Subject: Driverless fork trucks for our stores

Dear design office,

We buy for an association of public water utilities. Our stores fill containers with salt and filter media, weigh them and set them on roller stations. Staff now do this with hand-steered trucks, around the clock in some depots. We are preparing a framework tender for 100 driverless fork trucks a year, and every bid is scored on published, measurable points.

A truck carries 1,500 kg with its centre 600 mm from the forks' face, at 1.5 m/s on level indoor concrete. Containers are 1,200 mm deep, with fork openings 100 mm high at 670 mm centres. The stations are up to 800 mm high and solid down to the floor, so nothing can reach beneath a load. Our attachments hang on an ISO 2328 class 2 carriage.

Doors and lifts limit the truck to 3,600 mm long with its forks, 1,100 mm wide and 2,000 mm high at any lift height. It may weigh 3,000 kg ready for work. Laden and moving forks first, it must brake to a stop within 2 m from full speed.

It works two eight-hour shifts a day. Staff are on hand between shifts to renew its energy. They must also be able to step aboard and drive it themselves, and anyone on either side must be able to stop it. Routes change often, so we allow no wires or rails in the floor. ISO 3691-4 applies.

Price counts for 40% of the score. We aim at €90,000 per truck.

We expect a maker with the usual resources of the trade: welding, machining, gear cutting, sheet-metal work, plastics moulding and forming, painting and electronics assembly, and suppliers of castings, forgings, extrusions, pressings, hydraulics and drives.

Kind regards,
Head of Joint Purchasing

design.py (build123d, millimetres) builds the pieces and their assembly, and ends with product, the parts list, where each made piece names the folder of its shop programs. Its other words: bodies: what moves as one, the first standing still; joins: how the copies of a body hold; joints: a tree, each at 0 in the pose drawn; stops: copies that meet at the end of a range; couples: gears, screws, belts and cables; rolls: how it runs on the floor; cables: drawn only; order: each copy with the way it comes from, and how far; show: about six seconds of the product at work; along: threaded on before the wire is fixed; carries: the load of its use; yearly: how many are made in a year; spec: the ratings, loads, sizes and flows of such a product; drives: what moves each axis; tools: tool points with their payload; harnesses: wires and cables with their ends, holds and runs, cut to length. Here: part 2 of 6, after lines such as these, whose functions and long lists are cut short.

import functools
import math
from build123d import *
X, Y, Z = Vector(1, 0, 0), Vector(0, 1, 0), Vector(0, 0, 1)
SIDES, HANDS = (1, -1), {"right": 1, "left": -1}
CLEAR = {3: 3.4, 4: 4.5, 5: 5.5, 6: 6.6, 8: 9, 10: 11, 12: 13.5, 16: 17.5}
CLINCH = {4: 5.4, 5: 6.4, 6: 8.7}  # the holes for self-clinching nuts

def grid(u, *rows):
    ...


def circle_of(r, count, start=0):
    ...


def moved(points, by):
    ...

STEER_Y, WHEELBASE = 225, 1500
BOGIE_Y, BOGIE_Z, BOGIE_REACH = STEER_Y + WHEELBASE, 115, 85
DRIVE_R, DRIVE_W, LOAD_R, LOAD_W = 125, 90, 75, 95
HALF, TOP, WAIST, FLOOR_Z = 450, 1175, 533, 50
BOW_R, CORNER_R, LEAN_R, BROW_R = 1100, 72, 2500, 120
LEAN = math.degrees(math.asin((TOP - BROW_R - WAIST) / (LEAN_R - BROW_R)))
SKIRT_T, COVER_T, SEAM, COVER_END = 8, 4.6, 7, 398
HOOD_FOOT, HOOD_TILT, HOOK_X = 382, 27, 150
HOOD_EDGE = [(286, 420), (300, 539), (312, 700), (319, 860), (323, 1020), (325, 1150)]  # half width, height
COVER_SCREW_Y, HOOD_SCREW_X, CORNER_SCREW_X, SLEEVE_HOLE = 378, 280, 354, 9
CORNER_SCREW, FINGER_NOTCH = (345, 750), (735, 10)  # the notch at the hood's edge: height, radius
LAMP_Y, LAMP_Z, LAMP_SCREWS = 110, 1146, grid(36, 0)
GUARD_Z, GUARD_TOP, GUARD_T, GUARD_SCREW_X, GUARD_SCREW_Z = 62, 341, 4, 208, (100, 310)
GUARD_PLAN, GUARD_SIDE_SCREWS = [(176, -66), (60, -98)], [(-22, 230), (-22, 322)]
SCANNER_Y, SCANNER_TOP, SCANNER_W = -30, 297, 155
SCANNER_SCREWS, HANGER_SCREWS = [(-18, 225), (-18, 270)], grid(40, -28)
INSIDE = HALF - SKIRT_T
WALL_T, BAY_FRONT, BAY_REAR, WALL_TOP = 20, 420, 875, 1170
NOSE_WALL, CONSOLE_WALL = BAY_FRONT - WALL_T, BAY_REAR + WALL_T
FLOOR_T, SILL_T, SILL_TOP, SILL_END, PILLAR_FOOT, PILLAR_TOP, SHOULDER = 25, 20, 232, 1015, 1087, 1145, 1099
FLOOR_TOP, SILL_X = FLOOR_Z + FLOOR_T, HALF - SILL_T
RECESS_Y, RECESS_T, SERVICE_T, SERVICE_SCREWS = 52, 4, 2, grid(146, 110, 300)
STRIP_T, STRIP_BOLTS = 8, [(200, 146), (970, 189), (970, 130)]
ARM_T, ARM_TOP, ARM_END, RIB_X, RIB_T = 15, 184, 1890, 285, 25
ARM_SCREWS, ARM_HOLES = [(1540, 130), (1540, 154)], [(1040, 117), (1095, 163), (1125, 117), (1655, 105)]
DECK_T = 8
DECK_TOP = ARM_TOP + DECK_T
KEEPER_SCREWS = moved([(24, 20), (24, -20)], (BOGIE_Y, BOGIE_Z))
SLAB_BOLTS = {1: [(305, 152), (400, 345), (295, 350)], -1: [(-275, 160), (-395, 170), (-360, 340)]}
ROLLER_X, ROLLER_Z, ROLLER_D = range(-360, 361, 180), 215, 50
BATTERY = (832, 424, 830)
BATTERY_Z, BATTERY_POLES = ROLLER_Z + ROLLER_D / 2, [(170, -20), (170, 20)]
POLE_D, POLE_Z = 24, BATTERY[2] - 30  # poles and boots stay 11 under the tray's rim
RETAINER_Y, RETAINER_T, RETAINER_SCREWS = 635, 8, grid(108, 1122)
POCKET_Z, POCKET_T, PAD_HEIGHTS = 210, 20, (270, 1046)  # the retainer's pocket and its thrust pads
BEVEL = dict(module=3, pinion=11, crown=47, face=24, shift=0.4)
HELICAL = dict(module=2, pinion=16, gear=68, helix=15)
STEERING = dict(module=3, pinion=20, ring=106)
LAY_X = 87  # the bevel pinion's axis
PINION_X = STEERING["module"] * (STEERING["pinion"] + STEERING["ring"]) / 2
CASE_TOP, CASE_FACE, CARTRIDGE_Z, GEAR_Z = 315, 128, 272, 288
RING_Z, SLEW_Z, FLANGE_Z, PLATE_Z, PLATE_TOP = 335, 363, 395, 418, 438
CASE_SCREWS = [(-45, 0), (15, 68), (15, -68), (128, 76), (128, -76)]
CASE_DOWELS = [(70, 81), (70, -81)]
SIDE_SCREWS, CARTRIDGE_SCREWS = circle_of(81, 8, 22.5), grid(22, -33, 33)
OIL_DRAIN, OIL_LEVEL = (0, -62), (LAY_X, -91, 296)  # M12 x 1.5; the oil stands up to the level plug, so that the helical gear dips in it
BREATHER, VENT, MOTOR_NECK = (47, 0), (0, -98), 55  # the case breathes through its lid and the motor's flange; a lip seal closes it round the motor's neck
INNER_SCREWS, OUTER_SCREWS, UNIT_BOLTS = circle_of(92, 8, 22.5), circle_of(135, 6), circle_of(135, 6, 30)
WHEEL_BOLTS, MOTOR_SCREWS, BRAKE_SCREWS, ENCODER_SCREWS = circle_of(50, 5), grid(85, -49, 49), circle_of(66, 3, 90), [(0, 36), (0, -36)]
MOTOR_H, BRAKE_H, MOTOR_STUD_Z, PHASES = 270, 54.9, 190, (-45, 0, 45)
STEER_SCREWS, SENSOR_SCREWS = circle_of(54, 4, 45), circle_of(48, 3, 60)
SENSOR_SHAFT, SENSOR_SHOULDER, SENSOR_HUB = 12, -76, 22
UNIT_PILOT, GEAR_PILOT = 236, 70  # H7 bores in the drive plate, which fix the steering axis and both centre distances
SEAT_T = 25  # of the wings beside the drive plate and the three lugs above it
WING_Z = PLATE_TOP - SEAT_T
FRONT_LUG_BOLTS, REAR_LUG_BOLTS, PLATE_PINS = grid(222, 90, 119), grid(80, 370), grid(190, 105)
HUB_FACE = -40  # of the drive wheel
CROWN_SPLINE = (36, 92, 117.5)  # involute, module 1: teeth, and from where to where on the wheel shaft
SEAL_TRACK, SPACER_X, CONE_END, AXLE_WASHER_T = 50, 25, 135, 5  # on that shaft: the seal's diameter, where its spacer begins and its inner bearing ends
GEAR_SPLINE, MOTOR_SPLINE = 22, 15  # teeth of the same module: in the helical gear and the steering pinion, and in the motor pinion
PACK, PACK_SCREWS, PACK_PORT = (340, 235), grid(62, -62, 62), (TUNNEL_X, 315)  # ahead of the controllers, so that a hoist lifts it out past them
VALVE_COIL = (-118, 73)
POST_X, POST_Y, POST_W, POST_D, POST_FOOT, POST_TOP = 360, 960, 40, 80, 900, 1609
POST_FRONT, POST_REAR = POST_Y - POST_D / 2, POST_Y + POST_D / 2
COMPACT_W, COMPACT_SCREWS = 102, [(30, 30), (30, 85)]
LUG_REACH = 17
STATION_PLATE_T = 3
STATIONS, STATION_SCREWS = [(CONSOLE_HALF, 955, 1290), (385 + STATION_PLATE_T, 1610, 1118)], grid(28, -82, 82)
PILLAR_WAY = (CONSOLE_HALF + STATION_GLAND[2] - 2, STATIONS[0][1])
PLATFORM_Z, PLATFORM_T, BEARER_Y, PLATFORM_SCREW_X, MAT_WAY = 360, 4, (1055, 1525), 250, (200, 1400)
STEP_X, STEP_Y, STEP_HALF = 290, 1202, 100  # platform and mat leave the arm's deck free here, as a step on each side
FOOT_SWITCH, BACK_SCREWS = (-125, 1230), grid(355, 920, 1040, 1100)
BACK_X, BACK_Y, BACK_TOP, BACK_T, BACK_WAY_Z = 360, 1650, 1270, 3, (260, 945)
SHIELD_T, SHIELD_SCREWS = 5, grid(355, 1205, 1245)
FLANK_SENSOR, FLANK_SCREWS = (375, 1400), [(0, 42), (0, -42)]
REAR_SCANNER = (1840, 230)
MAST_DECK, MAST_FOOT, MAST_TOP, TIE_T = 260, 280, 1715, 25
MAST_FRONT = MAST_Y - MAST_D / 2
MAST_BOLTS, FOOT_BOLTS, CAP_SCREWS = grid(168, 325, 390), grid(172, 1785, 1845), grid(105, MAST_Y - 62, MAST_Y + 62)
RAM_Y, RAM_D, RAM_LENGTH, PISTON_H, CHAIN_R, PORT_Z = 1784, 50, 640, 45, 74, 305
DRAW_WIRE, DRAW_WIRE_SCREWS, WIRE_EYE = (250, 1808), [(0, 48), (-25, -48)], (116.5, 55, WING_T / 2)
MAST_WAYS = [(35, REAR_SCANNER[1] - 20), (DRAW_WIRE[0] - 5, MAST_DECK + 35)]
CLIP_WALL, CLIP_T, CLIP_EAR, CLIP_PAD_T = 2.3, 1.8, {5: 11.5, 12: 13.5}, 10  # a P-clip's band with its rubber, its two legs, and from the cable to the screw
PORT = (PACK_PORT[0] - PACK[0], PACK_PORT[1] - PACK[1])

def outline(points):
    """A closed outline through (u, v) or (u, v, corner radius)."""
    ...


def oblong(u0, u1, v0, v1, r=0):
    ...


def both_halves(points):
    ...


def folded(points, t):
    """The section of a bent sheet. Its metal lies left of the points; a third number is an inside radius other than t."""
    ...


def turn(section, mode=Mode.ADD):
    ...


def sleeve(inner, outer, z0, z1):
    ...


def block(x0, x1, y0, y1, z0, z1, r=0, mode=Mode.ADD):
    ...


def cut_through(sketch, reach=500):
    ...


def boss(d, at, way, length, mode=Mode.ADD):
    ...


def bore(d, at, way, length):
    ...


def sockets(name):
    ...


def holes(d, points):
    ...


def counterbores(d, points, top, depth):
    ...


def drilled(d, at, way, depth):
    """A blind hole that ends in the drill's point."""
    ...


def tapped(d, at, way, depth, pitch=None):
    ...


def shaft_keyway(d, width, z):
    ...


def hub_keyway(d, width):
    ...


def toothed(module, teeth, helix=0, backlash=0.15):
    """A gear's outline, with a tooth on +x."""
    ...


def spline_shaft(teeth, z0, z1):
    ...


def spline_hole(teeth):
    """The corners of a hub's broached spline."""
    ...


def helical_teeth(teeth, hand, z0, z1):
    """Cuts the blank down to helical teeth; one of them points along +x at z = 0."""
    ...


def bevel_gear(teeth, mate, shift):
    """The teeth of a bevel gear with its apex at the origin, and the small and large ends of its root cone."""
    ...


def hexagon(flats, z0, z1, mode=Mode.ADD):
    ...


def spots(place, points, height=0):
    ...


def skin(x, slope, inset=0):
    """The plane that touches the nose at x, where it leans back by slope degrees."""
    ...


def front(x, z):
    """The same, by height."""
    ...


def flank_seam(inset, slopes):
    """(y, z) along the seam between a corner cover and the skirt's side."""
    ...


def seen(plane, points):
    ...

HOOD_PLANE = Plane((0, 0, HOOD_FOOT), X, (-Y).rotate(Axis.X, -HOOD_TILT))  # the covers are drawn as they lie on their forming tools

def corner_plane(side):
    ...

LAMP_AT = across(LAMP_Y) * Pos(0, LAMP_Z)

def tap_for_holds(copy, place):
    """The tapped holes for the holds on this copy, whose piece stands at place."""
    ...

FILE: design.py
def make_roller_rail():
    with BuildPart() as rail:
        block(-410, 410, 190, 270, 0, 10, 5)
        for x in ROLLER_X:
            cut_through(oblong(x - 7.7, x + 7.7, ROLLER_Z - 7.5, 300, 7.7))
    return rail.part


def make_battery_roller():
    with BuildPart() as roller:
        turn([(0, -227), (7.5, -227), (7.5, -214), (ROLLER_D / 2, -214, 2), (ROLLER_D / 2, 214, 2), (7.5, 214), (7.5, 227), (0, 227)])
    return roller.part


def make_sill():
    with BuildPart() as sill:
        extrude(outline([(BAY_FRONT, FLOOR_Z), (SILL_END, FLOOR_Z), (SILL_END, ARM_TOP), (PILLAR_FOOT, ARM_TOP), (PILLAR_FOOT, SILL_TOP), (BAY_FRONT, SILL_TOP)]), SILL_T)
        holes(10, STRIP_BOLTS[1:])
    return sill.part


def make_side_strip():
    with BuildPart() as strip:
        extrude(outline([(160, 173, 10), (160, 70, 20), (195, 40, 20), (950, 40, 40), (1005, 70, 15), (1005, 218, 10), (935, 218, 30), (860, 173, 120)]), STRIP_T)
        holes(CLEAR[10], STRIP_BOLTS)
        holes(16, [(480, 152)])
    return strip.part


def make_pillar():
    with BuildPart() as pillar:
        extrude(outline([(BAY_REAR, SILL_TOP), (PILLAR_FOOT, SILL_TOP), (1068, 700, 2500), (1012, PILLAR_TOP, 12), (CONSOLE_WALL + 2, PILLAR_TOP), (CONSOLE_WALL + 2, SHOULDER), (BAY_REAR, SHOULDER)]), SKIRT_T)
    return pillar.part


def make_pillar_cap():
    with BuildPart() as cap:
        block(POST_X + 24, INSIDE, CONSOLE_WALL + 2, POST_REAR - 2, 0, 4)
        holes(20, [PILLAR_WAY])
    return cap.part


def make_wall_lug():
    with BuildPart() as lug:
        block(-LUG_REACH, LUG_REACH, -20, 20, 0, 8)
        holes(6, [(0, 0)])
    return lug.part


def make_top_rail():
    with BuildPart() as rail:
        block(BAY_FRONT, BAY_REAR, 1104, 1140, 0, 10)
        holes(8, moved(RETAINER_SCREWS, (RETAINER_Y, 0)))
    return rail.part


def make_cover_rail():
    with BuildPart() as rail:
        block(-372, 372, NOSE_WALL - 42, NOSE_WALL, 0, 8)
        holes(6, grid(HOOD_SCREW_X, COVER_SCREW_Y) + grid(CORNER_SCREW_X, COVER_SCREW_Y))
    return rail.part


def stay_place(side):
    return front(side * CORNER_SCREW[0], CORNER_SCREW[1]).offset(-COVER_T - 0.1).location * Rot(-90, 0, 0) * Rot(0, 90 - 90 * side, 0) * Pos(0, 0, -6)


def make_corner_stay():  # carries a corner cover's front screw, and keeps out of the power pack's way up
    plane = Plane(stay_place(1))
    root = [((INSIDE - 0.1 - plane.origin.X - v * plane.y_dir.X) / plane.x_dir.X, v) for v in (56, 92)]
    with BuildPart() as stay:
        extrude(outline([(-14, 0), (14, 0), (20, 14, 8), (88, 14, 30), *root, (112, 92, 5), (98, 50, 8), (-14, 38, 20)]), 12)
        tapped(6, (0, 0, 6), Y, 16)
    return stay.part


def drive_deck():
    return outline(both_halves([(150, 48, 50), (360, 88, 40), (INSIDE, 155), (INSIDE, NOSE_WALL)]))


def drive_seat():
    return outline(both_halves([(245, 0), (245, 275), (195, 290), (195, NOSE_WALL)]))


def make_drive_plate():  # no weld touches it: the wheel presses it up against three lugs, to which it is pinned and bolted once the chassis is coated
    steer, sensor = (-PINION_X, STEER_Y), (PINION_X, STEER_Y)
    with BuildPart() as plate:
        extrude(outline(both_halves([(243, 66, 15), (243, 273, 10), (193, 288, 10), (193, NOSE_WALL - 12, 10)])), PLATE_TOP - PLATE_Z, dir=Z)
        holes(UNIT_PILOT, [(0, STEER_Y)])
        holes(CLEAR[12], moved(UNIT_BOLTS, (0, STEER_Y)))
        holes(GEAR_PILOT, [steer, sensor])
        holes(8, moved(STEER_SCREWS, steer))
        holes(5, moved(SENSOR_SCREWS, sensor))
        holes(12, FRONT_LUG_BOLTS + REAR_LUG_BOLTS)
        holes(10, PLATE_PINS)
    return plate.part


def make_front_drive_lug():  # welded on a wing and to the skirt's bow
    with BuildPart() as lug:
        extrude(outline([(172, 76, 12), (385, 35), (385, 135, 12), (172, 135, 12)]), SEAT_T)
        boss(2 * (BOW_R - SKIRT_T), (0, BOW_R, 0), Z, SEAT_T, Mode.INTERSECT)
        holes(CLEAR[12], FRONT_LUG_BOLTS[::2])
        holes(10, PLATE_PINS[:1])
    return lug.part


def make_rear_drive_lug():  # welded to the bulkhead; its notch clears a bolt of the drive unit
    with BuildPart() as lug:
        extrude(outline(both_halves([(22, 380, 12), (22, 350, 5), (110, 350, 12), (110, NOSE_WALL)])), SEAT_T, dir=Z)
        holes(CLEAR[12], REAR_LUG_BOLTS)
    return lug.part


def drive_wing(side):
    extrude(drive_deck(), SEAT_T, dir=Z)
    cut_through(oblong(*sorted((0, -side * HALF)), 0, BAY_FRONT))
    cut_through(drive_seat())
    holes(16, SLAB_BOLTS[side])


def make_right_drive_wing():  # carries the power pack
    with BuildPart() as wing:
        drive_wing(1)
        holes(8, moved(PACK_SCREWS, PACK))
        holes(140, [PACK])
        holes(40, [PACK_PORT])
    return wing.part


def make_left_drive_wing():
    with BuildPart() as wing:
        drive_wing(-1)
        cut_through(oblong(-290, -230, 350, 420, 15))
        holes(134, [(-PINION_X, STEER_Y)])  # clears the steering motor's flange
    return wing.part


def make_recess_wall():  # ties the skirt together behind the scanner's recess; wheel, oil plugs and steering teeth are reached through it
    reach = math.sqrt((BOW_R - SKIRT_T) ** 2 - (BOW_R - RECESS_Y) ** 2)
    with BuildPart() as wall:
        extrude(outline(both_halves([(185, GUARD_Z, 10), (185, 325, 25), (reach, 325), (reach, WING_Z)])), RECESS_T)
        cut_through(outline(both_halves([(135, 0), (135, 325, 15), (60, 325, 10), (60, 365, 10)])))
        holes(6, SERVICE_SCREWS)
    return wall.part


def make_service_cover():
    with BuildPart() as cover:
        block(-157, 157, GUARD_Z, 372, 0, SERVICE_T, 8)
        holes(CLEAR[6], SERVICE_SCREWS)
    return cover.part


def make_outer_arm():
    with BuildPart() as arm:
        extrude(outline([(SILL_END, FLOOR_Z), (1050, 42), (ARM_END, 42, 8), (ARM_END, ARM_TOP), (SILL_END, ARM_TOP)]), ARM_T)
        holes(6, ARM_SCREWS)
        holes(9, ARM_HOLES)
        holes(22, [(BOGIE_Y, BOGIE_Z)])
    return arm.part


def make_inner_arm():
    with BuildPart() as arm:
        extrude(outline([(CONSOLE_WALL, FLOOR_Z), (ARM_END, FLOOR_Z), (ARM_END, 268, 25), (1708, 420, 15), (1662, 420, 10), (1662, ARM_TOP), (CONSOLE_WALL, ARM_TOP)]), RIB_T)
        holes(22, [(BOGIE_Y, BOGIE_Z)])
        holes(8, KEEPER_SCREWS)
    return arm.part


def make_arm_end():
    with BuildPart() as end:
        block(-(HALF - RIB_X) / 2, (HALF - RIB_X) / 2, FLOOR_Z, ARM_TOP, 0, 10, 8)
    return end.part


def make_arm_deck():
    with BuildPart() as deck:
        block(RIB_X, HALF - 5, PILLAR_FOOT + 3, 1660, 0, DECK_T, 4)
    return deck.part


def make_bogie_stop():
    with BuildPart() as stop:
        block(-20, 20, -20, 20, 0, 215)
    return stop.part


def make_rear_floor():
    with BuildPart() as floor:
        block(-RIB_X, RIB_X, CONSOLE_WALL, MAST_FRONT - 2 * TIE_T, 0, FLOOR_T)
        tap_for_holds("Rear floor-1", Pos(0, 0, FLOOR_Z))
    return floor.part


def make_mast_bulkhead():
    with BuildPart() as wall:
        block(-RIB_X, RIB_X, FLOOR_Z, 420, 0, TIE_T)
        holes(16, MAST_BOLTS)
        holes(50, [(0, PORT_Z)])
        holes(30, MAST_WAYS)
    return wall.part


def make_mast_deck():
    with BuildPart() as deck:
        block(-RIB_X, RIB_X, MAST_FRONT - TIE_T, 1875, 0, FLOOR_T)
        holes(16, FOOT_BOLTS)
        holes(6, moved(DRAW_WIRE_SCREWS, DRAW_WIRE))
    return deck.part


def make_scanner_lug():
    y, z = REAR_SCANNER
    with BuildPart() as lug:
        extrude(outline([(y - 55, MAST_DECK - FLOOR_T), (y - 55, z - 105, 8), (y + 5, z - 105, 8), (y + 30, MAST_DECK - FLOOR_T)]), 8)
        holes(CLEAR[5], [(y - u, z - v) for u, v in COMPACT_SCREWS])
    return lug.part


def make_sensor_pad():
    with BuildPart() as pad:
        extrude(outline([(-55, -85, 10), (30, -85, 20), (65, -45, 20), (65, 45, 20), (30, 85, 20), (-55, 85, 10)]), 25)
        holes(6, FLANK_SCREWS)
    return pad.part


def make_bearer():
    top = PLATFORM_Z - PLATFORM_T
    with BuildPart() as bearer:
        extrude(outline(both_halves([(RIB_X, 150), (RIB_X, 290, 15), (380, 325), (380, top)])), 15)
        for side in SIDES:
            tapped(6, (side * PLATFORM_SCREW_X, top, 7.5), -Y, 16)
    return bearer.part


def make_platform():
    with BuildPart() as platform:
        extrude(Plane.XZ.offset(-BACK_Y + 2) * folded(both_halves([(400, -35), (400, 0)]), PLATFORM_T), BACK_Y - POST_REAR - 2)
        for side in SIDES:
            cut_through(oblong(*sorted((side * 332, side * 420)), BACK_Y - 83, BACK_Y + 20, 4))
            cut_through(oblong(*sorted((side * STEP_X, side * 420)), STEP_Y - STEP_HALF, STEP_Y + STEP_HALF, 4))
        holes(CLEAR[6], grid(PLATFORM_SCREW_X, *BEARER_Y))
        holes(24, [MAT_WAY])
    return platform.part


def make_switch_mat():
    with BuildPart() as mat:
        extrude(outline(both_halves([(STEP_X - 10, POST_REAR + 12, 10), (STEP_X - 10, STEP_Y + STEP_HALF + 10, 10), (388, STEP_Y + STEP_HALF + 10, 10),
                                     (388, BACK_Y - 90, 10), (325, BACK_Y - 90, 5), (325, BACK_Y - 8, 10)])), 10)
        holes(14, grid(PLATFORM_SCREW_X, *BEARER_Y))
        with Locations((*FOOT_SWITCH, 17)):
            Cone(52, 46, 14)
        sockets("Switch mat")
    return mat.part


def make_step_guard():  # keeps boots off looms and flank sensor, and carries the platform's cut edge
    with BuildPart() as guard:
        extrude(folded([(375, -STEP_HALF), (STEP_X, -STEP_HALF), (STEP_X, STEP_HALF), (375, STEP_HALF)], 4), PLATFORM_Z - PLATFORM_T - DECK_TOP, dir=Z)
    return guard.part


def make_step_tread():
    with BuildPart() as tread:
        block(STEP_X + 10, 440, 10 - STEP_HALF, STEP_HALF - 10, 0, 2, 10)
    return tread.part


def box_section(w, h, wall, length):
    block(-w / 2, w / 2, -h / 2, h / 2, 0, length, 1.5 * wall)
    cut_through(oblong(wall - w / 2, w / 2 - wall, wall - h / 2, h / 2 - wall, wall / 2), length + 1)


def back_post(side):
    with BuildPart() as post:
        box_section(50, 80, 4, BACK_TOP - DECK_TOP)
        for u, v in STATION_SCREWS:
            bore(4, (side * 25, u, STATIONS[1][2] + v - DECK_TOP), X * -side, 5)
        for x, z in SHIELD_SCREWS[::2]:
            bore(CLEAR[8], (side * (x - BACK_X), 40, z - DECK_TOP), -Y, 5)
        for x, z in BACK_SCREWS[::2]:
            bore(6, (side * (x - BACK_X), 40, z - DECK_TOP), -Y, 5)
        for way, z in zip((-side, side), BACK_WAY_Z):
            bore(25, (0, 0, z - DECK_TOP), X * way, 30)
    return post.part


def make_right_back_post():
    return back_post(1)


def make_left_back_post():
    return back_post(-1)


def make_nut_plate():
    with BuildPart() as plate:
        block(-13, 13, 1190, BACK_TOP - 5, 0, 8, 3)
        holes(8, [(0, z) for _, z in SHIELD_SCREWS[::2]])
    return plate.part


def make_post_cap():
    with BuildPart() as cap:
        block(-24, 24, -39, 39, 0, 3, 6)
    return cap.part


def make_back_rail():
    with BuildPart() as rail:
        box_section(40, 40, 3, 2 * BACK_X - 50)
    return rail.part


def make_backrest():
    with BuildPart() as backrest:
        block(-378, 378, 330, BACK_TOP, 0, BACK_T, 3)
        holes(CLEAR[6], BACK_SCREWS)
        holes(CLEAR[8], SHIELD_SCREWS)
    return backrest.part


def make_clip_pad():  # stands the mast's loop off the backrest
    with BuildPart() as pad:
        block(-10, 32, -20, 20, 0, CLIP_PAD_T, 4)
        holes(5, [(CLIP_EAR[5], 0)])
    return pad.part


def make_station_plate():
    _, y, z = STATIONS[1]
    with BuildPart() as plate:
        extrude(Pos(y, z) * outline([(34, -95, 3), (34, 135, 3), (-30, 135, 5), (-62, 98, 5), (-62, -95, 5)][::-1]), STATION_PLATE_T, dir=Z)
        holes(CLEAR[4], moved(STATION_SCREWS, (y, z)))
    return plate.part


def make_shield():
    with BuildPart() as shield:
        extrude(outline(both_halves([(372, 1185, 10), (372, MAST_TOP, 45)])), SHIELD_T)
        holes(CLEAR[8], SHIELD_SCREWS)
    return shield.part


# ======================================================================== bogies

def make_rocker():
    top = DECK_TOP - 4 - BOGIE_Z
    with BuildPart() as rocker:
        extrude(outline(both_halves([(112, -68, 25), (112, -10, 25), (58, top)])), 10)
        holes(25, [(0, 0)])
        holes(20, grid(BOGIE_REACH, LOAD_R - BOGIE_Z))
    return rocker.part


AXLE_HALF = 50.5  # between the rockers
LOAD_AXLE = [(0, -60), (10.015, -60, 1), (10.015, -AXLE_HALF), (12.5, -AXLE_HALF, 0.5), (12.5, AXLE_HALF, 0.5), (10.015, AXLE_HALF), (10.015, 60, 1), (0, 60)]
LOAD_HUB = [(23, -32.5), (25.995, -32.5), (25.995, -LOAD_W / 2, 0.5), (58, -LOAD_W / 2), (58, LOAD_W / 2), (25.995, LOAD_W / 2, 0.5), (25.995, 32.5), (23, 32.5)]
BOGIE_PIN = [(0, -12), (10.98, -12, 1), (10.98, -5.2), (8, -5.2), (8, 0), (10.98, 0), (10.98, HALF - RIB_X - 1, 1.5), (0, HALF - RIB_X - 1)]


def make_load_axle():
    with BuildPart() as axle:
        turn(LOAD_AXLE)
    return axle.part


def make_load_hub():
    with BuildPart() as hub:
        turn(LOAD_HUB)
    return hub.part


def make_load_tyre():
    with BuildPart() as tyre:
        turn([(58, -LOAD_W / 2), (LOAD_R, -LOAD_W / 2, 3), (LOAD_R, LOAD_W / 2, 3), (58, LOAD_W / 2)])
    return tyre.part


def make_bogie_pin():
    with BuildPart() as pin:
        turn(BOGIE_PIN)
    return pin.part


def make_keeper():  # axle holder after DIN 15058
    with BuildPart() as keeper:
        block(BOGIE_Y + 8.2, BOGIE_Y + 38, BOGIE_Z - 34, BOGIE_Z + 34, 0, 5, 3)
        holes(CLEAR[8], KEEPER_SCREWS)
    return keeper.part


# ======================================================================== covers

@functools.cache
def nose(inset=0, length=900):
    """The body of the drive compartment, from which hood and corner covers are cut."""
    line = [skin(0, slope, inset).origin - Y * BOW_R for slope in (0, LEAN / 2, LEAN, 50, 90)]
    line = [(p.Y, p.Z) for p in line]
    with BuildPart() as body:
        with BuildSketch(Plane((0, BOW_R, 0), Y.rotate(Axis.Z, -80), X.rotate(Axis.Z, -80))):
            with BuildLine():
                ThreePointArc(*line[:3])
                ThreePointArc(*line[2:])
                Polyline(line[-1], (-50, TOP - inset), (-50, 0), (line[0][0], 0), line[0])
            make_face()
        revolve(axis=Axis((0, BOW_R, 0), Z), revolution_arc=160)
        block(inset - HALF, HALF - inset, -10, length, -1, TOP + 10, mode=Mode.INTERSECT)
        fillet([e for e in body.edges() if abs(e.center().X) > HALF - inset - 0.01 and e.center().Z > 1 and e.center().Y < length - 1], CORNER_R - inset)
    return body.part


def make_hood():
    edge = seen(HOOD_PLANE, [front(x, z).origin for x, z in HOOD_EDGE] + [(HOOD_EDGE[-1][0], COVER_END, TOP)])
    foot = seen(HOOD_PLANE, [front(x, HOOD_FOOT + rise).origin for x, rise in ((0, 0), (120, 0), (244, 0), (272, 11))])
    window = seen(HOOD_PLANE, [front(70, 1107).origin, (70, 200, TOP)])
    with BuildPart() as hood:
        with BuildSketch():
            with BuildLine():
                ThreePointArc(*foot[:3])
                ThreePointArc(*foot[2:], edge[0])
                Spline(*edge)
                Line(edge[-1], (0, edge[-1][1]))
                mirror(about=Plane.YZ)
            make_face()
            add(oblong(-70, 70, window[0][1], window[1][1], 9), mode=Mode.SUBTRACT)
        extrude(amount=400, both=True)
        add(HOOD_PLANE.to_local_coords(nose()), mode=Mode.INTERSECT)
        add(HOOD_PLANE.to_local_coords(nose(COVER_T)), mode=Mode.SUBTRACT)
        with Locations(*spots(HOOD_PLANE.location.inverse(), grid(HOOD_SCREW_X, COVER_SCREW_Y), TOP)):
            Cylinder(SLEEVE_HOLE / 2, 20, mode=Mode.SUBTRACT)
    return hood.part


@functools.cache
def make_right_corner():
    plane, low = corner_plane(1), WAIST + 6
    hood = [front(x + SEAM, z).origin for x, z in HOOD_EDGE[1:-1]] + [skin(HOOD_EDGE[-1][0] + SEAM, slope).origin for slope in (15, 30, 45, 60, 75, 90)]
    side = [(HALF, y, max(z, low)) for y, z in flank_seam(CORNER_R - 3, (0, 4, 8, 11, LEAN, 30, 50, 70, 90))]
    rear = [(HALF - CORNER_R + CORNER_R * math.sin(a), COVER_END, TOP - CORNER_R + CORNER_R * math.cos(a)) for a in (0.05, math.pi / 4)] + [(HALF, COVER_END, side[-1][2])]
    bend = skin(HALF - CORNER_R, 0, CORNER_R).origin + Z * (low - WAIST)
    foot = [hood[0], front(355, low).origin, front(400, low).origin, bend + X.rotate(Axis.Z, -45) * CORNER_R, bend + X.rotate(Axis.Z, -22) * CORNER_R, side[0]]
    with BuildPart() as corner:
        with BuildSketch():
            with BuildLine():
                Spline(*seen(plane, hood))
                Polyline(*seen(plane, [hood[-1], (hood[-1].X, COVER_END, TOP), rear[0]]))
                Spline(*seen(plane, rear))
                Line(*seen(plane, [rear[-1], side[-1]]))
                Spline(*seen(plane, side))
                Spline(*seen(plane, foot))
            make_face()
            with Locations(*seen(plane, [front(HOOD_EDGE[2][0] + SEAM, FINGER_NOTCH[0]).origin])):
                Circle(FINGER_NOTCH[1], mode=Mode.SUBTRACT)
        extrude(amount=260, both=True)
        add(plane.to_local_coords(nose()), mode=Mode.INTERSECT)
        add(plane.to_local_coords(nose(COVER_T)), mode=Mode.SUBTRACT)
        with Locations(*[plane.location.inverse() * screw for screw in (Pos(CORNER_SCREW_X, COVER_SCREW_Y, TOP), front(*CORNER_SCREW).location)]):
            Cylinder(SLEEVE_HOLE / 2, 20, mode=Mode.SUBTRACT)
    return corner.part


def make_left_corner():
    with BuildPart() as corner:
        add(make_right_corner().mirror(Plane.YZ))
    return corner.part


def make_hood_hook():
    with BuildPart() as hook:
        extrude(outline([(COVER_T + 0.2, -6), (COVER_T + 0.2, 60), (SKIRT_T, 60), (18, 40), (18, -32), (12, -32), (SKIRT_T + 0.4, -20), (SKIRT_T + 0.4, -6)]), 30)
    return hook.part


def make_lamp_pod():
    with BuildPart() as under:
        add(nose(-0.2))
        block(-66, 66, 0, 140, 1113, TOP + 10, mode=Mode.SUBTRACT)
    with BuildPart() as pod:
        extrude(Plane.YZ * outline([(58, 1096), (86, 1199, 18), (325, 1199, 10), (372, 1184, 14), (372, 1096)]), 88, both=True)
        fillet([e for e in pod.edges() if abs(e.center().X) > 87 and e.center().Z > 1097], 5)
        add(under.part, mode=Mode.SUBTRACT)
        block(-78, 78, 140, 330, 1100, 1193, 10, Mode.SUBTRACT)
        extrude(Plane(LAMP_AT) * oblong(-61, 61, -28, 31, 10), 70, mode=Mode.SUBTRACT)
        bore(14, (0, LAMP_Y, LAMP_Z), Y, 31)
        for u, _ in LAMP_SCREWS:
            bore(2.8, (u, LAMP_Y, LAMP_Z), Y, 16)
    return pod.part


def make_hood_lamp():
    with BuildPart() as lamp:
        block(-48, 48, -23, 23, 0, 30, 18)
        fillet(lamp.edges().group_by(Axis.Z)[-1], 10)
        counterbores(4, LAMP_SCREWS, 30, 24)
        sockets("Hood lamp")
    return lamp.part


def guard_plan():
    """The inner face of the scanner's guard, from the tip of one flange to the middle."""
    flange = front(GUARD_SCREW_X, 0)
    ends = [flange.origin + flange.x_dir * reach for reach in (20, (GUARD_PLAN[0][0] - GUARD_SCREW_X) / flange.x_dir.X)]
    return [(p.X, p.Y) for p in ends] + GUARD_PLAN


def make_scanner_guard():
    with BuildPart() as guard:
        extrude(Plane.XY.offset(GUARD_Z) * folded(both_halves(guard_plan()), GUARD_T), GUARD_TOP - GUARD_Z)
        cut_through(Plane.XZ * oblong(-46, 46, 84, 400, 6))
        cut_through(Plane.YZ * oblong(-200, -14, 138, 196, 22))
        for point in GUARD_SIDE_SCREWS:
            bore(6, (-HALF, *point), X, 2 * HALF)
        with Locations(*[front(side * GUARD_SCREW_X, z) for side in SIDES for z in GUARD_SCREW_Z]):
            Cylinder(CLEAR[8] / 2, 12, mode=Mode.SUBTRACT)
    return guard.part


def make_guard_roof():
    with BuildPart() as roof:
        extrude(outline(both_halves([(179, 30)] + [(x + 3, y - 3, 6) for x, y in GUARD_PLAN])), GUARD_T)
        holes(2 * BOW_R + 4, [(0, BOW_R)])
        holes(CLEAR[6], HANGER_SCREWS)
    return roof.part


def make_scanner_hanger():
    with BuildPart() as hanger:
        extrude(Plane.XZ.offset(5) * folded(both_halves([(SCANNER_W / 2 + 3, 210), (SCANNER_W / 2 + 3, GUARD_TOP)]), 3), 45)
        holes(CLINCH[6], HANGER_SCREWS)
        for y, z in SCANNER_SCREWS:
            bore(CLEAR[6], (-100, y, z), X, 200)
    return hanger.part


def make_front_scanner():
    r = SCANNER_W / 2
    with BuildPart() as scanner:
        extrude(outline([(-r, -r, r - 1), (r, -r, r - 1), (r, r, 6), (-r, r, 6)]), -97)
        fillet(scanner.edges().group_by(Axis.Z)[-1], 5)
        cut_through(Plane.XZ.offset(r) * oblong(-22, 22, -48, -16, 5), 5)  # display
        for side in SIDES:
            for y, z in SCANNER_SCREWS:
                bore(6, (side * r, y - SCANNER_Y, z - SCANNER_TOP), X * -side, 12)
        sockets("Front scanner")
    return scanner.part


def make_front_optics():
    with BuildPart() as optics:
        turn([(0, -97), (72, -97), (70, -110), (52, -172), (60, -176), (60, -194), (0, -194)])
    return optics.part


def make_front_optics_cap():
    with BuildPart() as cap:
        turn([(0, -194), (63, -194), (63, -205, 3), (0, -205)])
    return cap.part


def make_battery_lid():
    with BuildPart() as lid:
        extrude(Plane.XZ * folded(both_halves([(HALF, SHOULDER + 3 - WALL_TOP), (HALF, 3, 57)]), 3), CONSOLE_WALL - NOSE_WALL - 10)
    return lid.part


def make_retainer():
    with BuildPart() as retainer:
        extrude(outline(both_halves([(26, SILL_TOP - 30, 8), (32, SILL_TOP + 5), (68, 305, 40), (42, 800, 700), (58, 910, 300), (124, 1065, 30), (124, 1138, 6),
                                     (92, 1138, 6), (88, 1066, 10), (22, 1066, 10), (22, 1100, 6)])), RETAINER_T)
        cut_through(outline([(0, 880, 6), (42, 1020, 8), (-42, 1020, 8)]))
        cut_through(oblong(-4, 4, 295, 325, 4))
        cut_through(oblong(-POCKET_T / 2 - 1, POCKET_T / 2 + 1, 0, POCKET_Z))
        holes(CLEAR[8], RETAINER_SCREWS)
        holes(10, [(0, z) for z in PAD_HEIGHTS])
    return retainer.part


def make_retainer_pocket():  # the retainer's notched foot rides in it, and stands there while its screws are out
    slot = SILL_X - RETAINER_T - 1
    with BuildPart() as pocket:
        extrude(outline([(SILL_X, POCKET_Z - 40), (SILL_X, POCKET_Z), (slot, POCKET_Z), (slot, SILL_TOP - 6), (slot - 3, SILL_TOP), (slot - 16, SILL_TOP, 3), (slot - 16, POCKET_Z - 20, 10)]), POCKET_T)
    return pocket.part


def make_thrust_pad():  # screwed against the battery from outside; its rubber is drawn 0.3 into the tray
    with BuildPart() as pad:
        turn([(0, -0.3), (20, -0.3, 1), (20, 4), (5, 4), (5, 14, 0.6), (0, 14)])
        hexagon(5, 8, 14, Mode.SUBTRACT)
    return pad.part


def make_battery_tray():
    long, wide, high = BATTERY
    with BuildPart() as tray:
        block(-long / 2, long / 2, -wide / 2, wide / 2, 0, high, 8)
        block(6 - long / 2, long / 2 - 6, 6 - wide / 2, wide / 2 - 6, 8, high, mode=Mode.SUBTRACT)
        bore(30, (-long / 2, 130, high - 32), X, long)  # lifting eyes
    return tray.part


def make_battery_cells():  # 24 cells and their links
    long, wide, high = BATTERY
    with BuildPart() as cells:
        block(6 - long / 2, long / 2 - 6, 6 - wide / 2, wide / 2 - 6, 8, high - 60)
        with Locations((0, 0, high - 50)):
            with GridLocations(68, 204, 12, 2):
                Box(65, 198, 20)
                Cylinder(14, 50)
            with GridLocations(136, 110, 6, 4):
                Box(95, 22, 36)
        for u, v in BATTERY_POLES:
            boss(POLE_D, (u, v, POLE_Z), -Z, 30)
            boss(8, (u, v, POLE_Z), Z, 14)
    return cells.part


def make_pole_boot():  # grips the pole, and covers stud, nut and lug
    with BuildPart() as boot:
        turn([(0, -9.5), (POLE_D / 2 + 3, -9.5), (POLE_D / 2 + 3, 19, 2), (0, 19)])
        block(-50, 0, -12, 12, -9.5, 19)
        block(-50, 0, -9.5, 9.5, -5.5, 16.5, mode=Mode.SUBTRACT)
        block(-50, -POLE_D / 2 - 3, -9.5, 9.5, -9.5, 0, mode=Mode.SUBTRACT)
        bore(POLE_D - 0.4, (0, 0, 16.5), -Z, 26)
    return boot.part


# ======================================================================== drive unit

CASE_DRUM = [(0, -9), (45, -4, 3), (50, 40, 6), (87, 46, 5), (87, CASE_FACE), (0, CASE_FACE)]  # about the axle: r, x, corner radius
CASE_CHAMBER = [(37, 22, 2), (37, 54, 4), (73, 54, 6)]
CASE_SEATS = {"seal": (62, -10), "cup": (67.97, 5.5), "cover": (150, CASE_FACE - 9)}  # diameter, and the x that it reaches
NECK_D, NECK_DEPTH, NECK_SPOT, TRAY_Z, LEAD_IN = 64, 86, 100, 258, 1.2
CASE_FLOOR, CASE_AXLE = CARTRIDGE_Z + 3, Plane((0, 0, DRIVE_R), Z, Y)


def about_axle(section, mode=Mode.ADD):
    revolve(CASE_AXLE * outline(section), Axis((0, 0, DRIVE_R), X), mode=mode)


def case_tray(rise=0):
    """The neck and the tray on it that holds the helical stage."""
    with BuildPart() as tray:
        extrude(Plane.YZ * outline(both_halves([(0, TRAY_Z), (100, TRAY_Z + 4), (100, CASE_TOP + rise)])), 200, both=True)
        with BuildSketch(Plane((LAY_X, 0, 180), Y, Z)):
            Ellipse(52, 38)
        extrude(amount=TRAY_Z + 6 - 180)
        fillet([e for e in tray.edges().filter_by(GeomType.LINE, reverse=True) if e.center().Z > TRAY_Z - 1], 6)
        extrude(outline([(-90, 0, 45), (5, -88, 30), (172, -95), (172, 95), (5, 88, 30)]), 400, mode=Mode.INTERSECT)
        Cylinder(169, 800, mode=Mode.INTERSECT)
    return tray.part


def blend_neck(case):
    fillet([e for e in case.edges() if 190 < e.center().Z < 215 and e.geom_type == GeomType.BSPLINE], 2.5)


def case_pocket(rise=0):
    with BuildPart() as pocket:
        for d, x in ((56, 0), (150, LAY_X)):
            boss(d, (x, 0, CASE_FLOOR), Z, CASE_TOP - CASE_FLOOR + rise)
        fillet([e for e in pocket.edges().filter_by(Axis.Z) if 1 < abs(e.center().Y) < 25], 6)
        fillet(pocket.edges().group_by(Axis.Z)[0], 4)
    return pocket.part


def make_gear_case():
    seal, cup, cover = CASE_SEATS.values()
    with BuildPart() as case:
        about_axle(CASE_DRUM)
        add(case_tray())
        blend_neck(case)
        add(case_pocket(), mode=Mode.SUBTRACT)
        about_axle([(0, CASE_CHAMBER[0][1]), *CASE_CHAMBER, (CASE_CHAMBER[-1][0], CASE_FACE), (0, CASE_FACE)], Mode.SUBTRACT)
        for d, x in (seal, cup, cover):
            bore(d, (x, 0, DRIVE_R), X, CASE_FACE - x)
        about_axle([(0, CASE_FACE - LEAD_IN), (cover[0] / 2, CASE_FACE - LEAD_IN), (cover[0] / 2 + LEAD_IN, CASE_FACE), (0, CASE_FACE)], Mode.SUBTRACT)
        bore(12, Vector(OIL_LEVEL) - Y * 2, Y, 25)
        bore(NECK_SPOT, (LAY_X, 0, CARTRIDGE_Z), Z, 10)
        bore(NECK_D, (LAY_X, 0, CARTRIDGE_Z), -Z, NECK_DEPTH)
        for u, v in SIDE_SCREWS:
            tapped(6, (CASE_FACE, u, DRIVE_R + v), -X, 12)
        for u, v in CARTRIDGE_SCREWS:
            tapped(6, (LAY_X + u, v, CARTRIDGE_Z), -Z, 12)
        for u, v in CASE_SCREWS:
            tapped(8, (u, v, CASE_TOP), -Z, 18)
        for u, v in CASE_DOWELS:
            bore(6, (u, v, CASE_TOP), -Z, 10)
            drilled(5.8, (u, v, CASE_TOP), -Z, 12)
    return case.part


CASE_COVER = [(0, 21.5), (22.5, 21.5), (22.5, 8.75), (25.98, 8.75), (25.98, -8, 1), (74.95, -8, 1), (74.95, -5.6), (73, -5.6), (73, -2.3), (74.95, -2.3), (74.95, 0), (87, 0), (87, 10, 1), (36, 10), (36, 27, 2), (0, 27)]
CASE_LID = [(28.5, 0), (168, 0, 1), (168, 20, 1), (59.98, 20), (59.98, 25, 1), (35, 25, 0.5), (35, 17), (28.5, 17, 1)]
CARTRIDGE = [(22.5, -54.75), (25.98, -54.75), (25.98, -69, 0.5), (31.985, -69, 1), (31.985, 0), (48, 0), (48, 6, 0.5), (25.98, 6, 0.5), (25.98, -10), (22.5, -10)]
BEARING_SPACER = [(12.6, 0, 0.3), (15.5, 0, 0.3), (15.5, 47.25, 0.3), (12.6, 47.25, 0.3)]  # faced to the length that gives the pinion's bearings their preload
WHEEL_SHAFT = [(0, HUB_FACE), (29.97, HUB_FACE, 1), (29.97, -28), (65, -28, 1), (65, -14, 1), (SEAL_TRACK / 2 + 3, -14), (SEAL_TRACK / 2, -11), (SEAL_TRACK / 2, 3.5), (23.6, 6),  # the wheel's pilot and flange, and the seal's track with its lead-in
               (20.008, 6), (20.008, SPACER_X - 2), (19.495, SPACER_X - 0.5), (19.495, 80), (18.98, 81), (16.65, 81), (16.65, CROWN_SPLINE[1]), (18.98, CROWN_SPLINE[1]),  # the hob runs out in the neck
               (18.98, CROWN_SPLINE[2], 1), (12.508, CROWN_SPLINE[2]), (12.508, CONE_END - 0.5, 1), (0, CONE_END - 0.5)]
AXLE_SPACER = [(19.6, 0, 0.3), (24, 0, 0.3), (24, 49, 0.3), (19.6, 49, 0.3)]  # the axle bolt clamps it, the crown wheel and both cones against the shaft's shoulder
DRIVE_RIM = [(30, HUB_FACE, 1), (90, HUB_FACE), (90, -DRIVE_W / 2, 1), (100, -DRIVE_W / 2), (100, DRIVE_W / 2), (90, DRIVE_W / 2, 1), (90, -28, 4), (30, -28, 1)]
RING_GEAR = [(60, 0, 1), (162, 0), (162, 24), (106, 24), (106, 28), (79.98, 28), (79.98, 32, 1), (60, 32, 1)]
DRIVE_FLANGE = [(55, 6), (121, 6), (121, 3), (147.52, 3), (147.52, 0, 0.5), (153, 0, 1), (153, 23, 1),
                (UNIT_PILOT / 2 - 0.06, 23), (UNIT_PILOT / 2 - 0.06, 29, 1), (112, 29, 0.5), (112, 23), (55, 23, 1)]


def helical_tip(teeth):
    return HELICAL["module"] * (teeth / math.cos(math.radians(HELICAL["helix"])) / 2 + 1) - 0.05

HELICAL_GEAR = [(12.5, -9.75, 0.5), (22, -9.75, 0.5), (22, 0), (helical_tip(HELICAL["gear"]), 0), (helical_tip(HELICAL["gear"]), 20), (19, 20), (19, 14), (10.4, 14), (10.4, -3), (12.5, -3)]
MOTOR_PINION = [(7.1, -1, 0.5), (helical_tip(HELICAL["pinion"]), -1, 1.5), (helical_tip(HELICAL["pinion"]), 21), (9, 21, 0.5), (9, 15), (7.1, 15)]  # the chamfer leads it into mesh
STEERING_PINION = [(10.4, 0, 0.5), (33, 0, 1.5), (33, 24), (12.5, 24, 0.5), (12.5, 18), (10.4, 18)]
SENSOR_PINION = [(SENSOR_SHAFT / 2, 0, 0.5), (33, 0), (33, 12), (14, 12), (14, SENSOR_HUB, 0.5), (SENSOR_SHAFT / 2, SENSOR_HUB, 0.5)]


def make_case_cover():
    with BuildPart() as cover:
        turn(CASE_COVER)
        holes(CLEAR[6], SIDE_SCREWS)
        holes(12, [OIL_DRAIN])
    return cover.part


def make_case_lid():  # bedded on the case with flange sealant
    with BuildPart() as lid:
        turn(CASE_LID)
        counterbores(8, CASE_SCREWS[:1], 25, 14)
        counterbores(8, CASE_SCREWS[1:], 20, 9)
        holes(6, CASE_DOWELS)
        holes(10, INNER_SCREWS + [BREATHER])
    return lid.part


def make_breather():
    with BuildPart() as breather:
        turn([(0, -8), (5, -8, 0.5), (5, 9), (7, 9), (7, 16, 2), (0, 16)])
        hexagon(14, 0, 5)
        bore(4, (0, 0, -8), Z, 16)
        bore(2, (-5, 0, 7), X, 10)
    return breather.part


def make_cartridge():
    with BuildPart() as cartridge:
        turn(CARTRIDGE)
        holes(CLEAR[6], CARTRIDGE_SCREWS)
    return cartridge.part


def make_bearing_spacer():
    with BuildPart() as spacer:
        turn(BEARING_SPACER)
    return spacer.part


def make_wheel_shaft():  # in one piece with the wheel's flange, so that no seat or spline carries the wheel's load
    with BuildPart() as shaft:
        turn(WHEEL_SHAFT)
        spline_shaft(*CROWN_SPLINE)
        holes(12, WHEEL_BOLTS)
        tapped(12, (0, 0, WHEEL_SHAFT[-1][1]), -Z, 28)
    return shaft.part


def make_axle_spacer():
    with BuildPart() as spacer:
        turn(AXLE_SPACER)
    return spacer.part


def make_drive_rim():
    with BuildPart() as rim:
        turn(DRIVE_RIM)
        holes(CLEAR[12], WHEEL_BOLTS)
    return rim.part


def make_drive_tyre():
    with BuildPart() as tyre:
        turn([(100, -DRIVE_W / 2), (DRIVE_R, -DRIVE_W / 2, 4), (DRIVE_R, DRIVE_W / 2, 4), (100, DRIVE_W / 2)])
    return tyre.part


def make_crown_wheel():  # the shop cuts no bevel teeth, so the lapped pair is bought; its spiral teeth are straight here
    teeth, (small, large) = bevel_gear(BEVEL["crown"], BEVEL["pinion"], -BEVEL["shift"])
    with BuildPart() as crown:
        turn([(17.1, -6), (19.505, -6), (19.505, -13, 0.5), (32, -13), (32, 16), (small[0] - 1, 16), small, large, (large[0] - 1.5, 29), (30, 29), (30, 31), (17.1, 31)])
        add([Rot(0, 0, 90 + 180 / BEVEL["crown"]) * tooth for tooth in teeth])
        cut_through(outline(spline_hole(CROWN_SPLINE[0])))
    return crown.part


def make_bevel_pinion():
    teeth, (small, large) = bevel_gear(BEVEL["pinion"], BEVEL["crown"], BEVEL["shift"])
    with BuildPart() as pinion:
        turn([(0, small[1]), small, large, (large[0], 73), (16.5, 73), (16.5, 75.5), (12.508, 75.5), (12.508, 153), (12.49, 153), (12.49, 159.5),
              (11.98, 159.5), (11.98, 176.5, 0.5), (0, 176.5)])
        spline_shaft(GEAR_SPLINE, 159.5, 176.5)
        add(teeth)
        bore(10, (0, 0, 176.5), -Z, 22)
    return pinion.part


def make_helical_gear():
    with BuildPart() as gear:
        turn(HELICAL_GEAR)
        helical_teeth(HELICAL["gear"], -1, -11, 21)
        cut_through(outline(spline_hole(GEAR_SPLINE)))
    return gear.part


def make_motor_pinion():
    with BuildPart() as pinion:
        turn(MOTOR_PINION)
        helical_teeth(HELICAL["pinion"], 1, -2, 22)
        cut_through(outline(spline_hole(MOTOR_SPLINE)))
    return pinion.part


def spur_teeth(teeth):
    extrude(toothed(STEERING["module"], teeth), 40, both=True, mode=Mode.INTERSECT)


def make_ring_gear():
    with BuildPart() as gear:
        turn(RING_GEAR)
        holes(CLEAR[10], INNER_SCREWS)
        spur_teeth(STEERING["ring"])
    return gear.part


def make_steering_pinion():
    with BuildPart() as pinion:
        turn(STEERING_PINION)
        spur_teeth(STEERING["pinion"])
        cut_through(outline(spline_hole(GEAR_SPLINE)))
    return pinion.part


def make_sensor_pinion():
    with BuildPart() as pinion:
        turn(SENSOR_PINION)
        spur_teeth(STEERING["pinion"])
        hub_keyway(SENSOR_SHAFT, 4)
    return pinion.part


def make_slewing_outer_ring():
    with BuildPart() as ring:
        turn([(114, 0), (147.5, 0, 1.5), (147.5, 35, 1.5), (114, 35), (114, 27.2), (123.7, 17.5), (114, 7.8)])
        holes(12, OUTER_SCREWS + UNIT_BOLTS)
    return ring.part


def make_slewing_inner_ring():
    with BuildPart() as ring:
        turn([(80, 0, 1.5), (113.5, 0), (113.5, 7.35), (123.65, 17.5), (113.5, 27.65), (113.5, 35), (80, 35, 1.5)])
        counterbores(10, INNER_SCREWS, 35, 11)
    return ring.part


def make_drive_flange():
    with BuildPart() as flange:
        turn(DRIVE_FLANGE)
        counterbores(12, OUTER_SCREWS, 23, 13)
        holes(CLEAR[12], UNIT_BOLTS)
        holes(8, MOTOR_SCREWS)
        holes(7, [VENT])
    return flange.part


def studs(points, height):
    for u, v in points:
        boss(20, (u, v, height - 6), Z, 6)
        boss(8, (u, v, height), Z, 14)


def make_traction_stator():  # its own drive-end bearing and shaft seal sit in the neck, just above the pinion
    neck = CASE_TOP + 2 - PLATE_Z
    with BuildPart() as motor:
        turn([(15.03, neck), (MOTOR_NECK / 2, neck, 3), (MOTOR_NECK / 2, -4), (15.03, -4)])
        turn([(15.03, -4), (54.98, -4, 1), (54.98, 0), (110, 0), (110, 12), (85, 12), (85, 45), (82, 45), (82, 230), (85, 230), (85, MOTOR_H, 3), (12.53, MOTOR_H),
              (12.53, 245), (70, 245), (70, 210), (48.5, 210), (48.5, 60), (70, 60), (70, 25), (15.03, 25)])
        holes(CLEAR[8], MOTOR_SCREWS + [VENT])
        block(-60, 60, 58, 88, MOTOR_STUD_Z - 18, MOTOR_STUD_Z + 14)
        for x in PHASES:
            boss(20, (x, 88, MOTOR_STUD_Z), Y, 12)
            boss(8, (x, 100, MOTOR_STUD_Z), Y, 14)
        for u, v in BRAKE_SCREWS:
            bore(6, (u, v, MOTOR_H), -Z, 14)
    return motor.part


def make_traction_rotor():
    end = GEAR_Z - PLATE_Z
    with BuildPart() as rotor:
        turn([(0, end), (8.48, end, 0.5), (8.48, end + 15.5), (8.99, end + 15.5), (8.99, end + 21), (15, end + 21, 1.5), (15, 25.1), (20, 25.1), (20, 60), (48, 60), (48, 210), (20, 210), (20, 244.9),
              (12.5, 244.9), (12.5, MOTOR_H), (10, MOTOR_H), (10, MOTOR_H + 40), (6, MOTOR_H + 40), (6, MOTOR_H + 85, 0.5), (0, MOTOR_H + 85)])
        spline_shaft(MOTOR_SPLINE, end, end + 15.5)
        shaft_keyway(20, 6, MOTOR_H + 13)
        bore(6, (0, 0, end), Z, 16)
    return rotor.part


def make_brake_body():
    with BuildPart() as brake:
        sleeve(46, 148, 10.1, 18)
        sleeve(46, 148, 19, BRAKE_H)
        for u, v in BRAKE_SCREWS:
            boss(11, (u, v, 0), Z, 20)
        holes(6.4, BRAKE_SCREWS)
        sockets("Brake body")
        for u, v in ENCODER_SCREWS:
            bore(4, (u, v, BRAKE_H), -Z, 10)
    return brake.part


def make_brake_disc():
    with BuildPart() as disc:
        turn([(10, 0.05), (58, 0.05), (58, 10.05), (21, 10.05), (21, 25), (10, 25)])
        hub_keyway(20, 6)
    return disc.part


def make_encoder_body():
    with BuildPart() as encoder:
        turn([(11, 0), (29, 0), (29, 42, 2), (0, 42), (0, 34), (22, 34), (22, 28), (10.03, 28), (10.03, 4), (11, 4)])
        for side in SIDES:
            block(-8, 8, *sorted((side * 24, side * 43)), 0, 3, 3)
        holes(CLEAR[4], ENCODER_SCREWS)
        sockets("Encoder body")
    return encoder.part


def make_encoder_disc():
    with BuildPart() as disc:
        turn([(5.995, 4), (10, 4), (10, 28.1), (20, 28.1), (20, 30), (6.2, 30), (6.2, 9), (5.995, 9)])
    return disc.part


def make_steering_motor():  # its tail, above the groove, holds encoder and brake
    with BuildPart() as motor:
        turn([(15.03, -75), (25, -75, 1), (25, -12), (GEAR_PILOT / 2 - 0.02, -12, 1), (GEAR_PILOT / 2 - 0.02, 0),
              (63, 0), (63, 10), (41, 10), (41, 105), (44, 105), (44, 198), (43, 198), (43, 200), (44, 200), (44, 250, 4), (0, 250), (0, 60), (30.5, 60), (30.5, 20), (15.03, 20)])
        holes(CLEAR[8], STEER_SCREWS)
        sockets("Steering motor")
    return motor.part


STEER_SHOULDER = RING_Z + 26 - PLATE_TOP


def make_steering_output():
    with BuildPart() as shaft:
        turn([(0, STEER_SHOULDER - 23), (11.98, STEER_SHOULDER - 23, 0.5), (11.98, STEER_SHOULDER - 5.5), (12.49, STEER_SHOULDER - 5.5), (12.49, STEER_SHOULDER),
              (15, STEER_SHOULDER), (15, 20.1), (30, 20.1), (30, 59.9), (0, 59.9)])
        spline_shaft(GEAR_SPLINE, STEER_SHOULDER - 23, STEER_SHOULDER - 5.5)
        bore(8, (0, 0, STEER_SHOULDER - 23), Z, 20)
    return shaft.part


def make_steering_sensor():
    with BuildPart() as sensor:
        turn([(8.53, -74), (16, -74, 1), (16, -8), (GEAR_PILOT / 2 - 0.02, -8, 1), (GEAR_PILOT / 2 - 0.02, 0),
              (54, 0), (54, 5), (29, 5), (29, 50, 2), (0, 50), (0, 20), (15, 20), (15, 14), (8.53, 14)])
        holes(CLEAR[5], SENSOR_SCREWS)
        sockets("Steering sensor")
    return sensor.part


def make_sensor_shaft():
    end, r = SENSOR_SHOULDER - SENSOR_HUB + 0.5, SENSOR_SHAFT / 2 - 0.01
    with BuildPart() as shaft:
        turn([(0, end), (r, end, 0.5), (r, SENSOR_SHOULDER), (8.5, SENSOR_SHOULDER), (8.5, 14.1), (14, 14.1), (14, 19.9), (0, 19.9)])
        shaft_keyway(SENSOR_SHAFT, 4, SENSOR_SHOULDER - SENSOR_HUB / 2)
        bore(5, (0, 0, end), Z, 12)
    return shaft.part


# ======================================================================== power pack and controller panel

PUMP_TOP, PUMP_STUDS = 316, [(u, 15) for u in PHASES]
PUMP_MOTOR_SCREWS, PUMP_SCREWS, TANK_SCREWS = grid(48, 0), [(0, 30), (0, -30)], [Vector(u, v) for u, v in circle_of(1, 4, 45)]
FILTER_SEAT, FILTER_D, FILLER, FILLER_D, DRAIN_Z = (-25, -75, 40), 27, (-92, -58, 60), 18, -298  # filter and filler are reached with the hood off, the drain through the ballast from below


def make_valve_block():
    with BuildPart() as valves:
        block(-75, 75, -75, 75, 0, 60, 13)
        block(VALVE_COIL[0] - 22, -40, PORT[1] - 28, PORT[1] + 22, 0, 60, 4)
        holes(CLEAR[8], PACK_SCREWS)
        sleeve(100, 123.8, -16, 0)  # the tank's spigot
        holes(CLEAR[8], PUMP_MOTOR_SCREWS)
        for u, v in PUMP_MOTOR_SCREWS:
            bore(15, (u, v, 0), -Z, 16)
        for u, v in PUMP_SCREWS:
            bore(8, (u, v, 0), Z, 14)
        for way in TANK_SCREWS:
            bore(5, (0, 0, -8), way, 70)
        boss(38, (*VALVE_COIL, 60), Z, 62)  # lowering valve's coil
        sockets("Valve block")
        for z in (15, 45):  # relief valve and hand lowering screw
            boss(22, (14, -75, z), -Y, 20)
        bore(FILTER_D, FILTER_SEAT, Y, 40)
        block(FILLER[0] - 15, -70, FILLER[1] - 15, FILLER[1] + 15, 25, FILLER[2], 4)
        bore(FILLER_D, FILLER, -Z, 30)
    return valves.part


def make_oil_filter():  # the return line's cartridge, on its cap
    with BuildPart() as cartridge:
        turn([(0, -38), (11, -38, 1), (11, -12), (FILTER_D / 2, -12, 1), (FILTER_D / 2, 0), (16, 0), (16, 3), (0, 3)])
        hexagon(19, 3, 12)
    return cartridge.part


def make_filler_cap():  # its flexible dipstick runs on through the block into the tank
    with BuildPart() as cap:
        turn([(0, -28), (2, -28), (2, -10), (FILLER_D / 2, -10, 1), (FILLER_D / 2, 0), (16, 0), (16, 24, 3), (0, 24)])
    return cap.part


def make_drain_plug():
    with BuildPart() as plug:
        turn([(0, -10), (6, -10, 0.8), (6, 0), (8.5, 0), (8.5, 3), (0, 3)])
        hexagon(13, 3, 9)
    return plug.part


def make_pump_motor():
    with BuildPart() as motor:
        turn([(0, 60), (60, 60), (60, 78), (75, 78, 3), (75, PUMP_TOP - 6, 4), (0, PUMP_TOP - 6)])
        studs(PUMP_STUDS, PUMP_TOP)
        for u, v in PUMP_MOTOR_SCREWS:
            bore(8, (u, v, 60), Z, 18)
    return motor.part


def make_gear_pump():
    with BuildPart() as pump:
        block(-36, 36, -42, 42, -90, 0, 18)
        boss(18, (0, 0, -90), -Z, 130)
        boss(44, (0, 0, -220), -Z, 50)  # suction strainer
        for u, v in PUMP_SCREWS:
            bore(CLEAR[8], (u, v, 0), -Z, 90)
    return pump.part


def make_oil_tank():
    with BuildPart() as tank:
        turn([(62, 0), (65, 0), (65, -290, 12), (14, -290), (14, DRAIN_Z), (6, DRAIN_Z), (6, -287), (62, -287, 11)])
        for way in TANK_SCREWS:
            bore(CLEAR[5], (0, 0, -8), way, 70)
    return tank.part
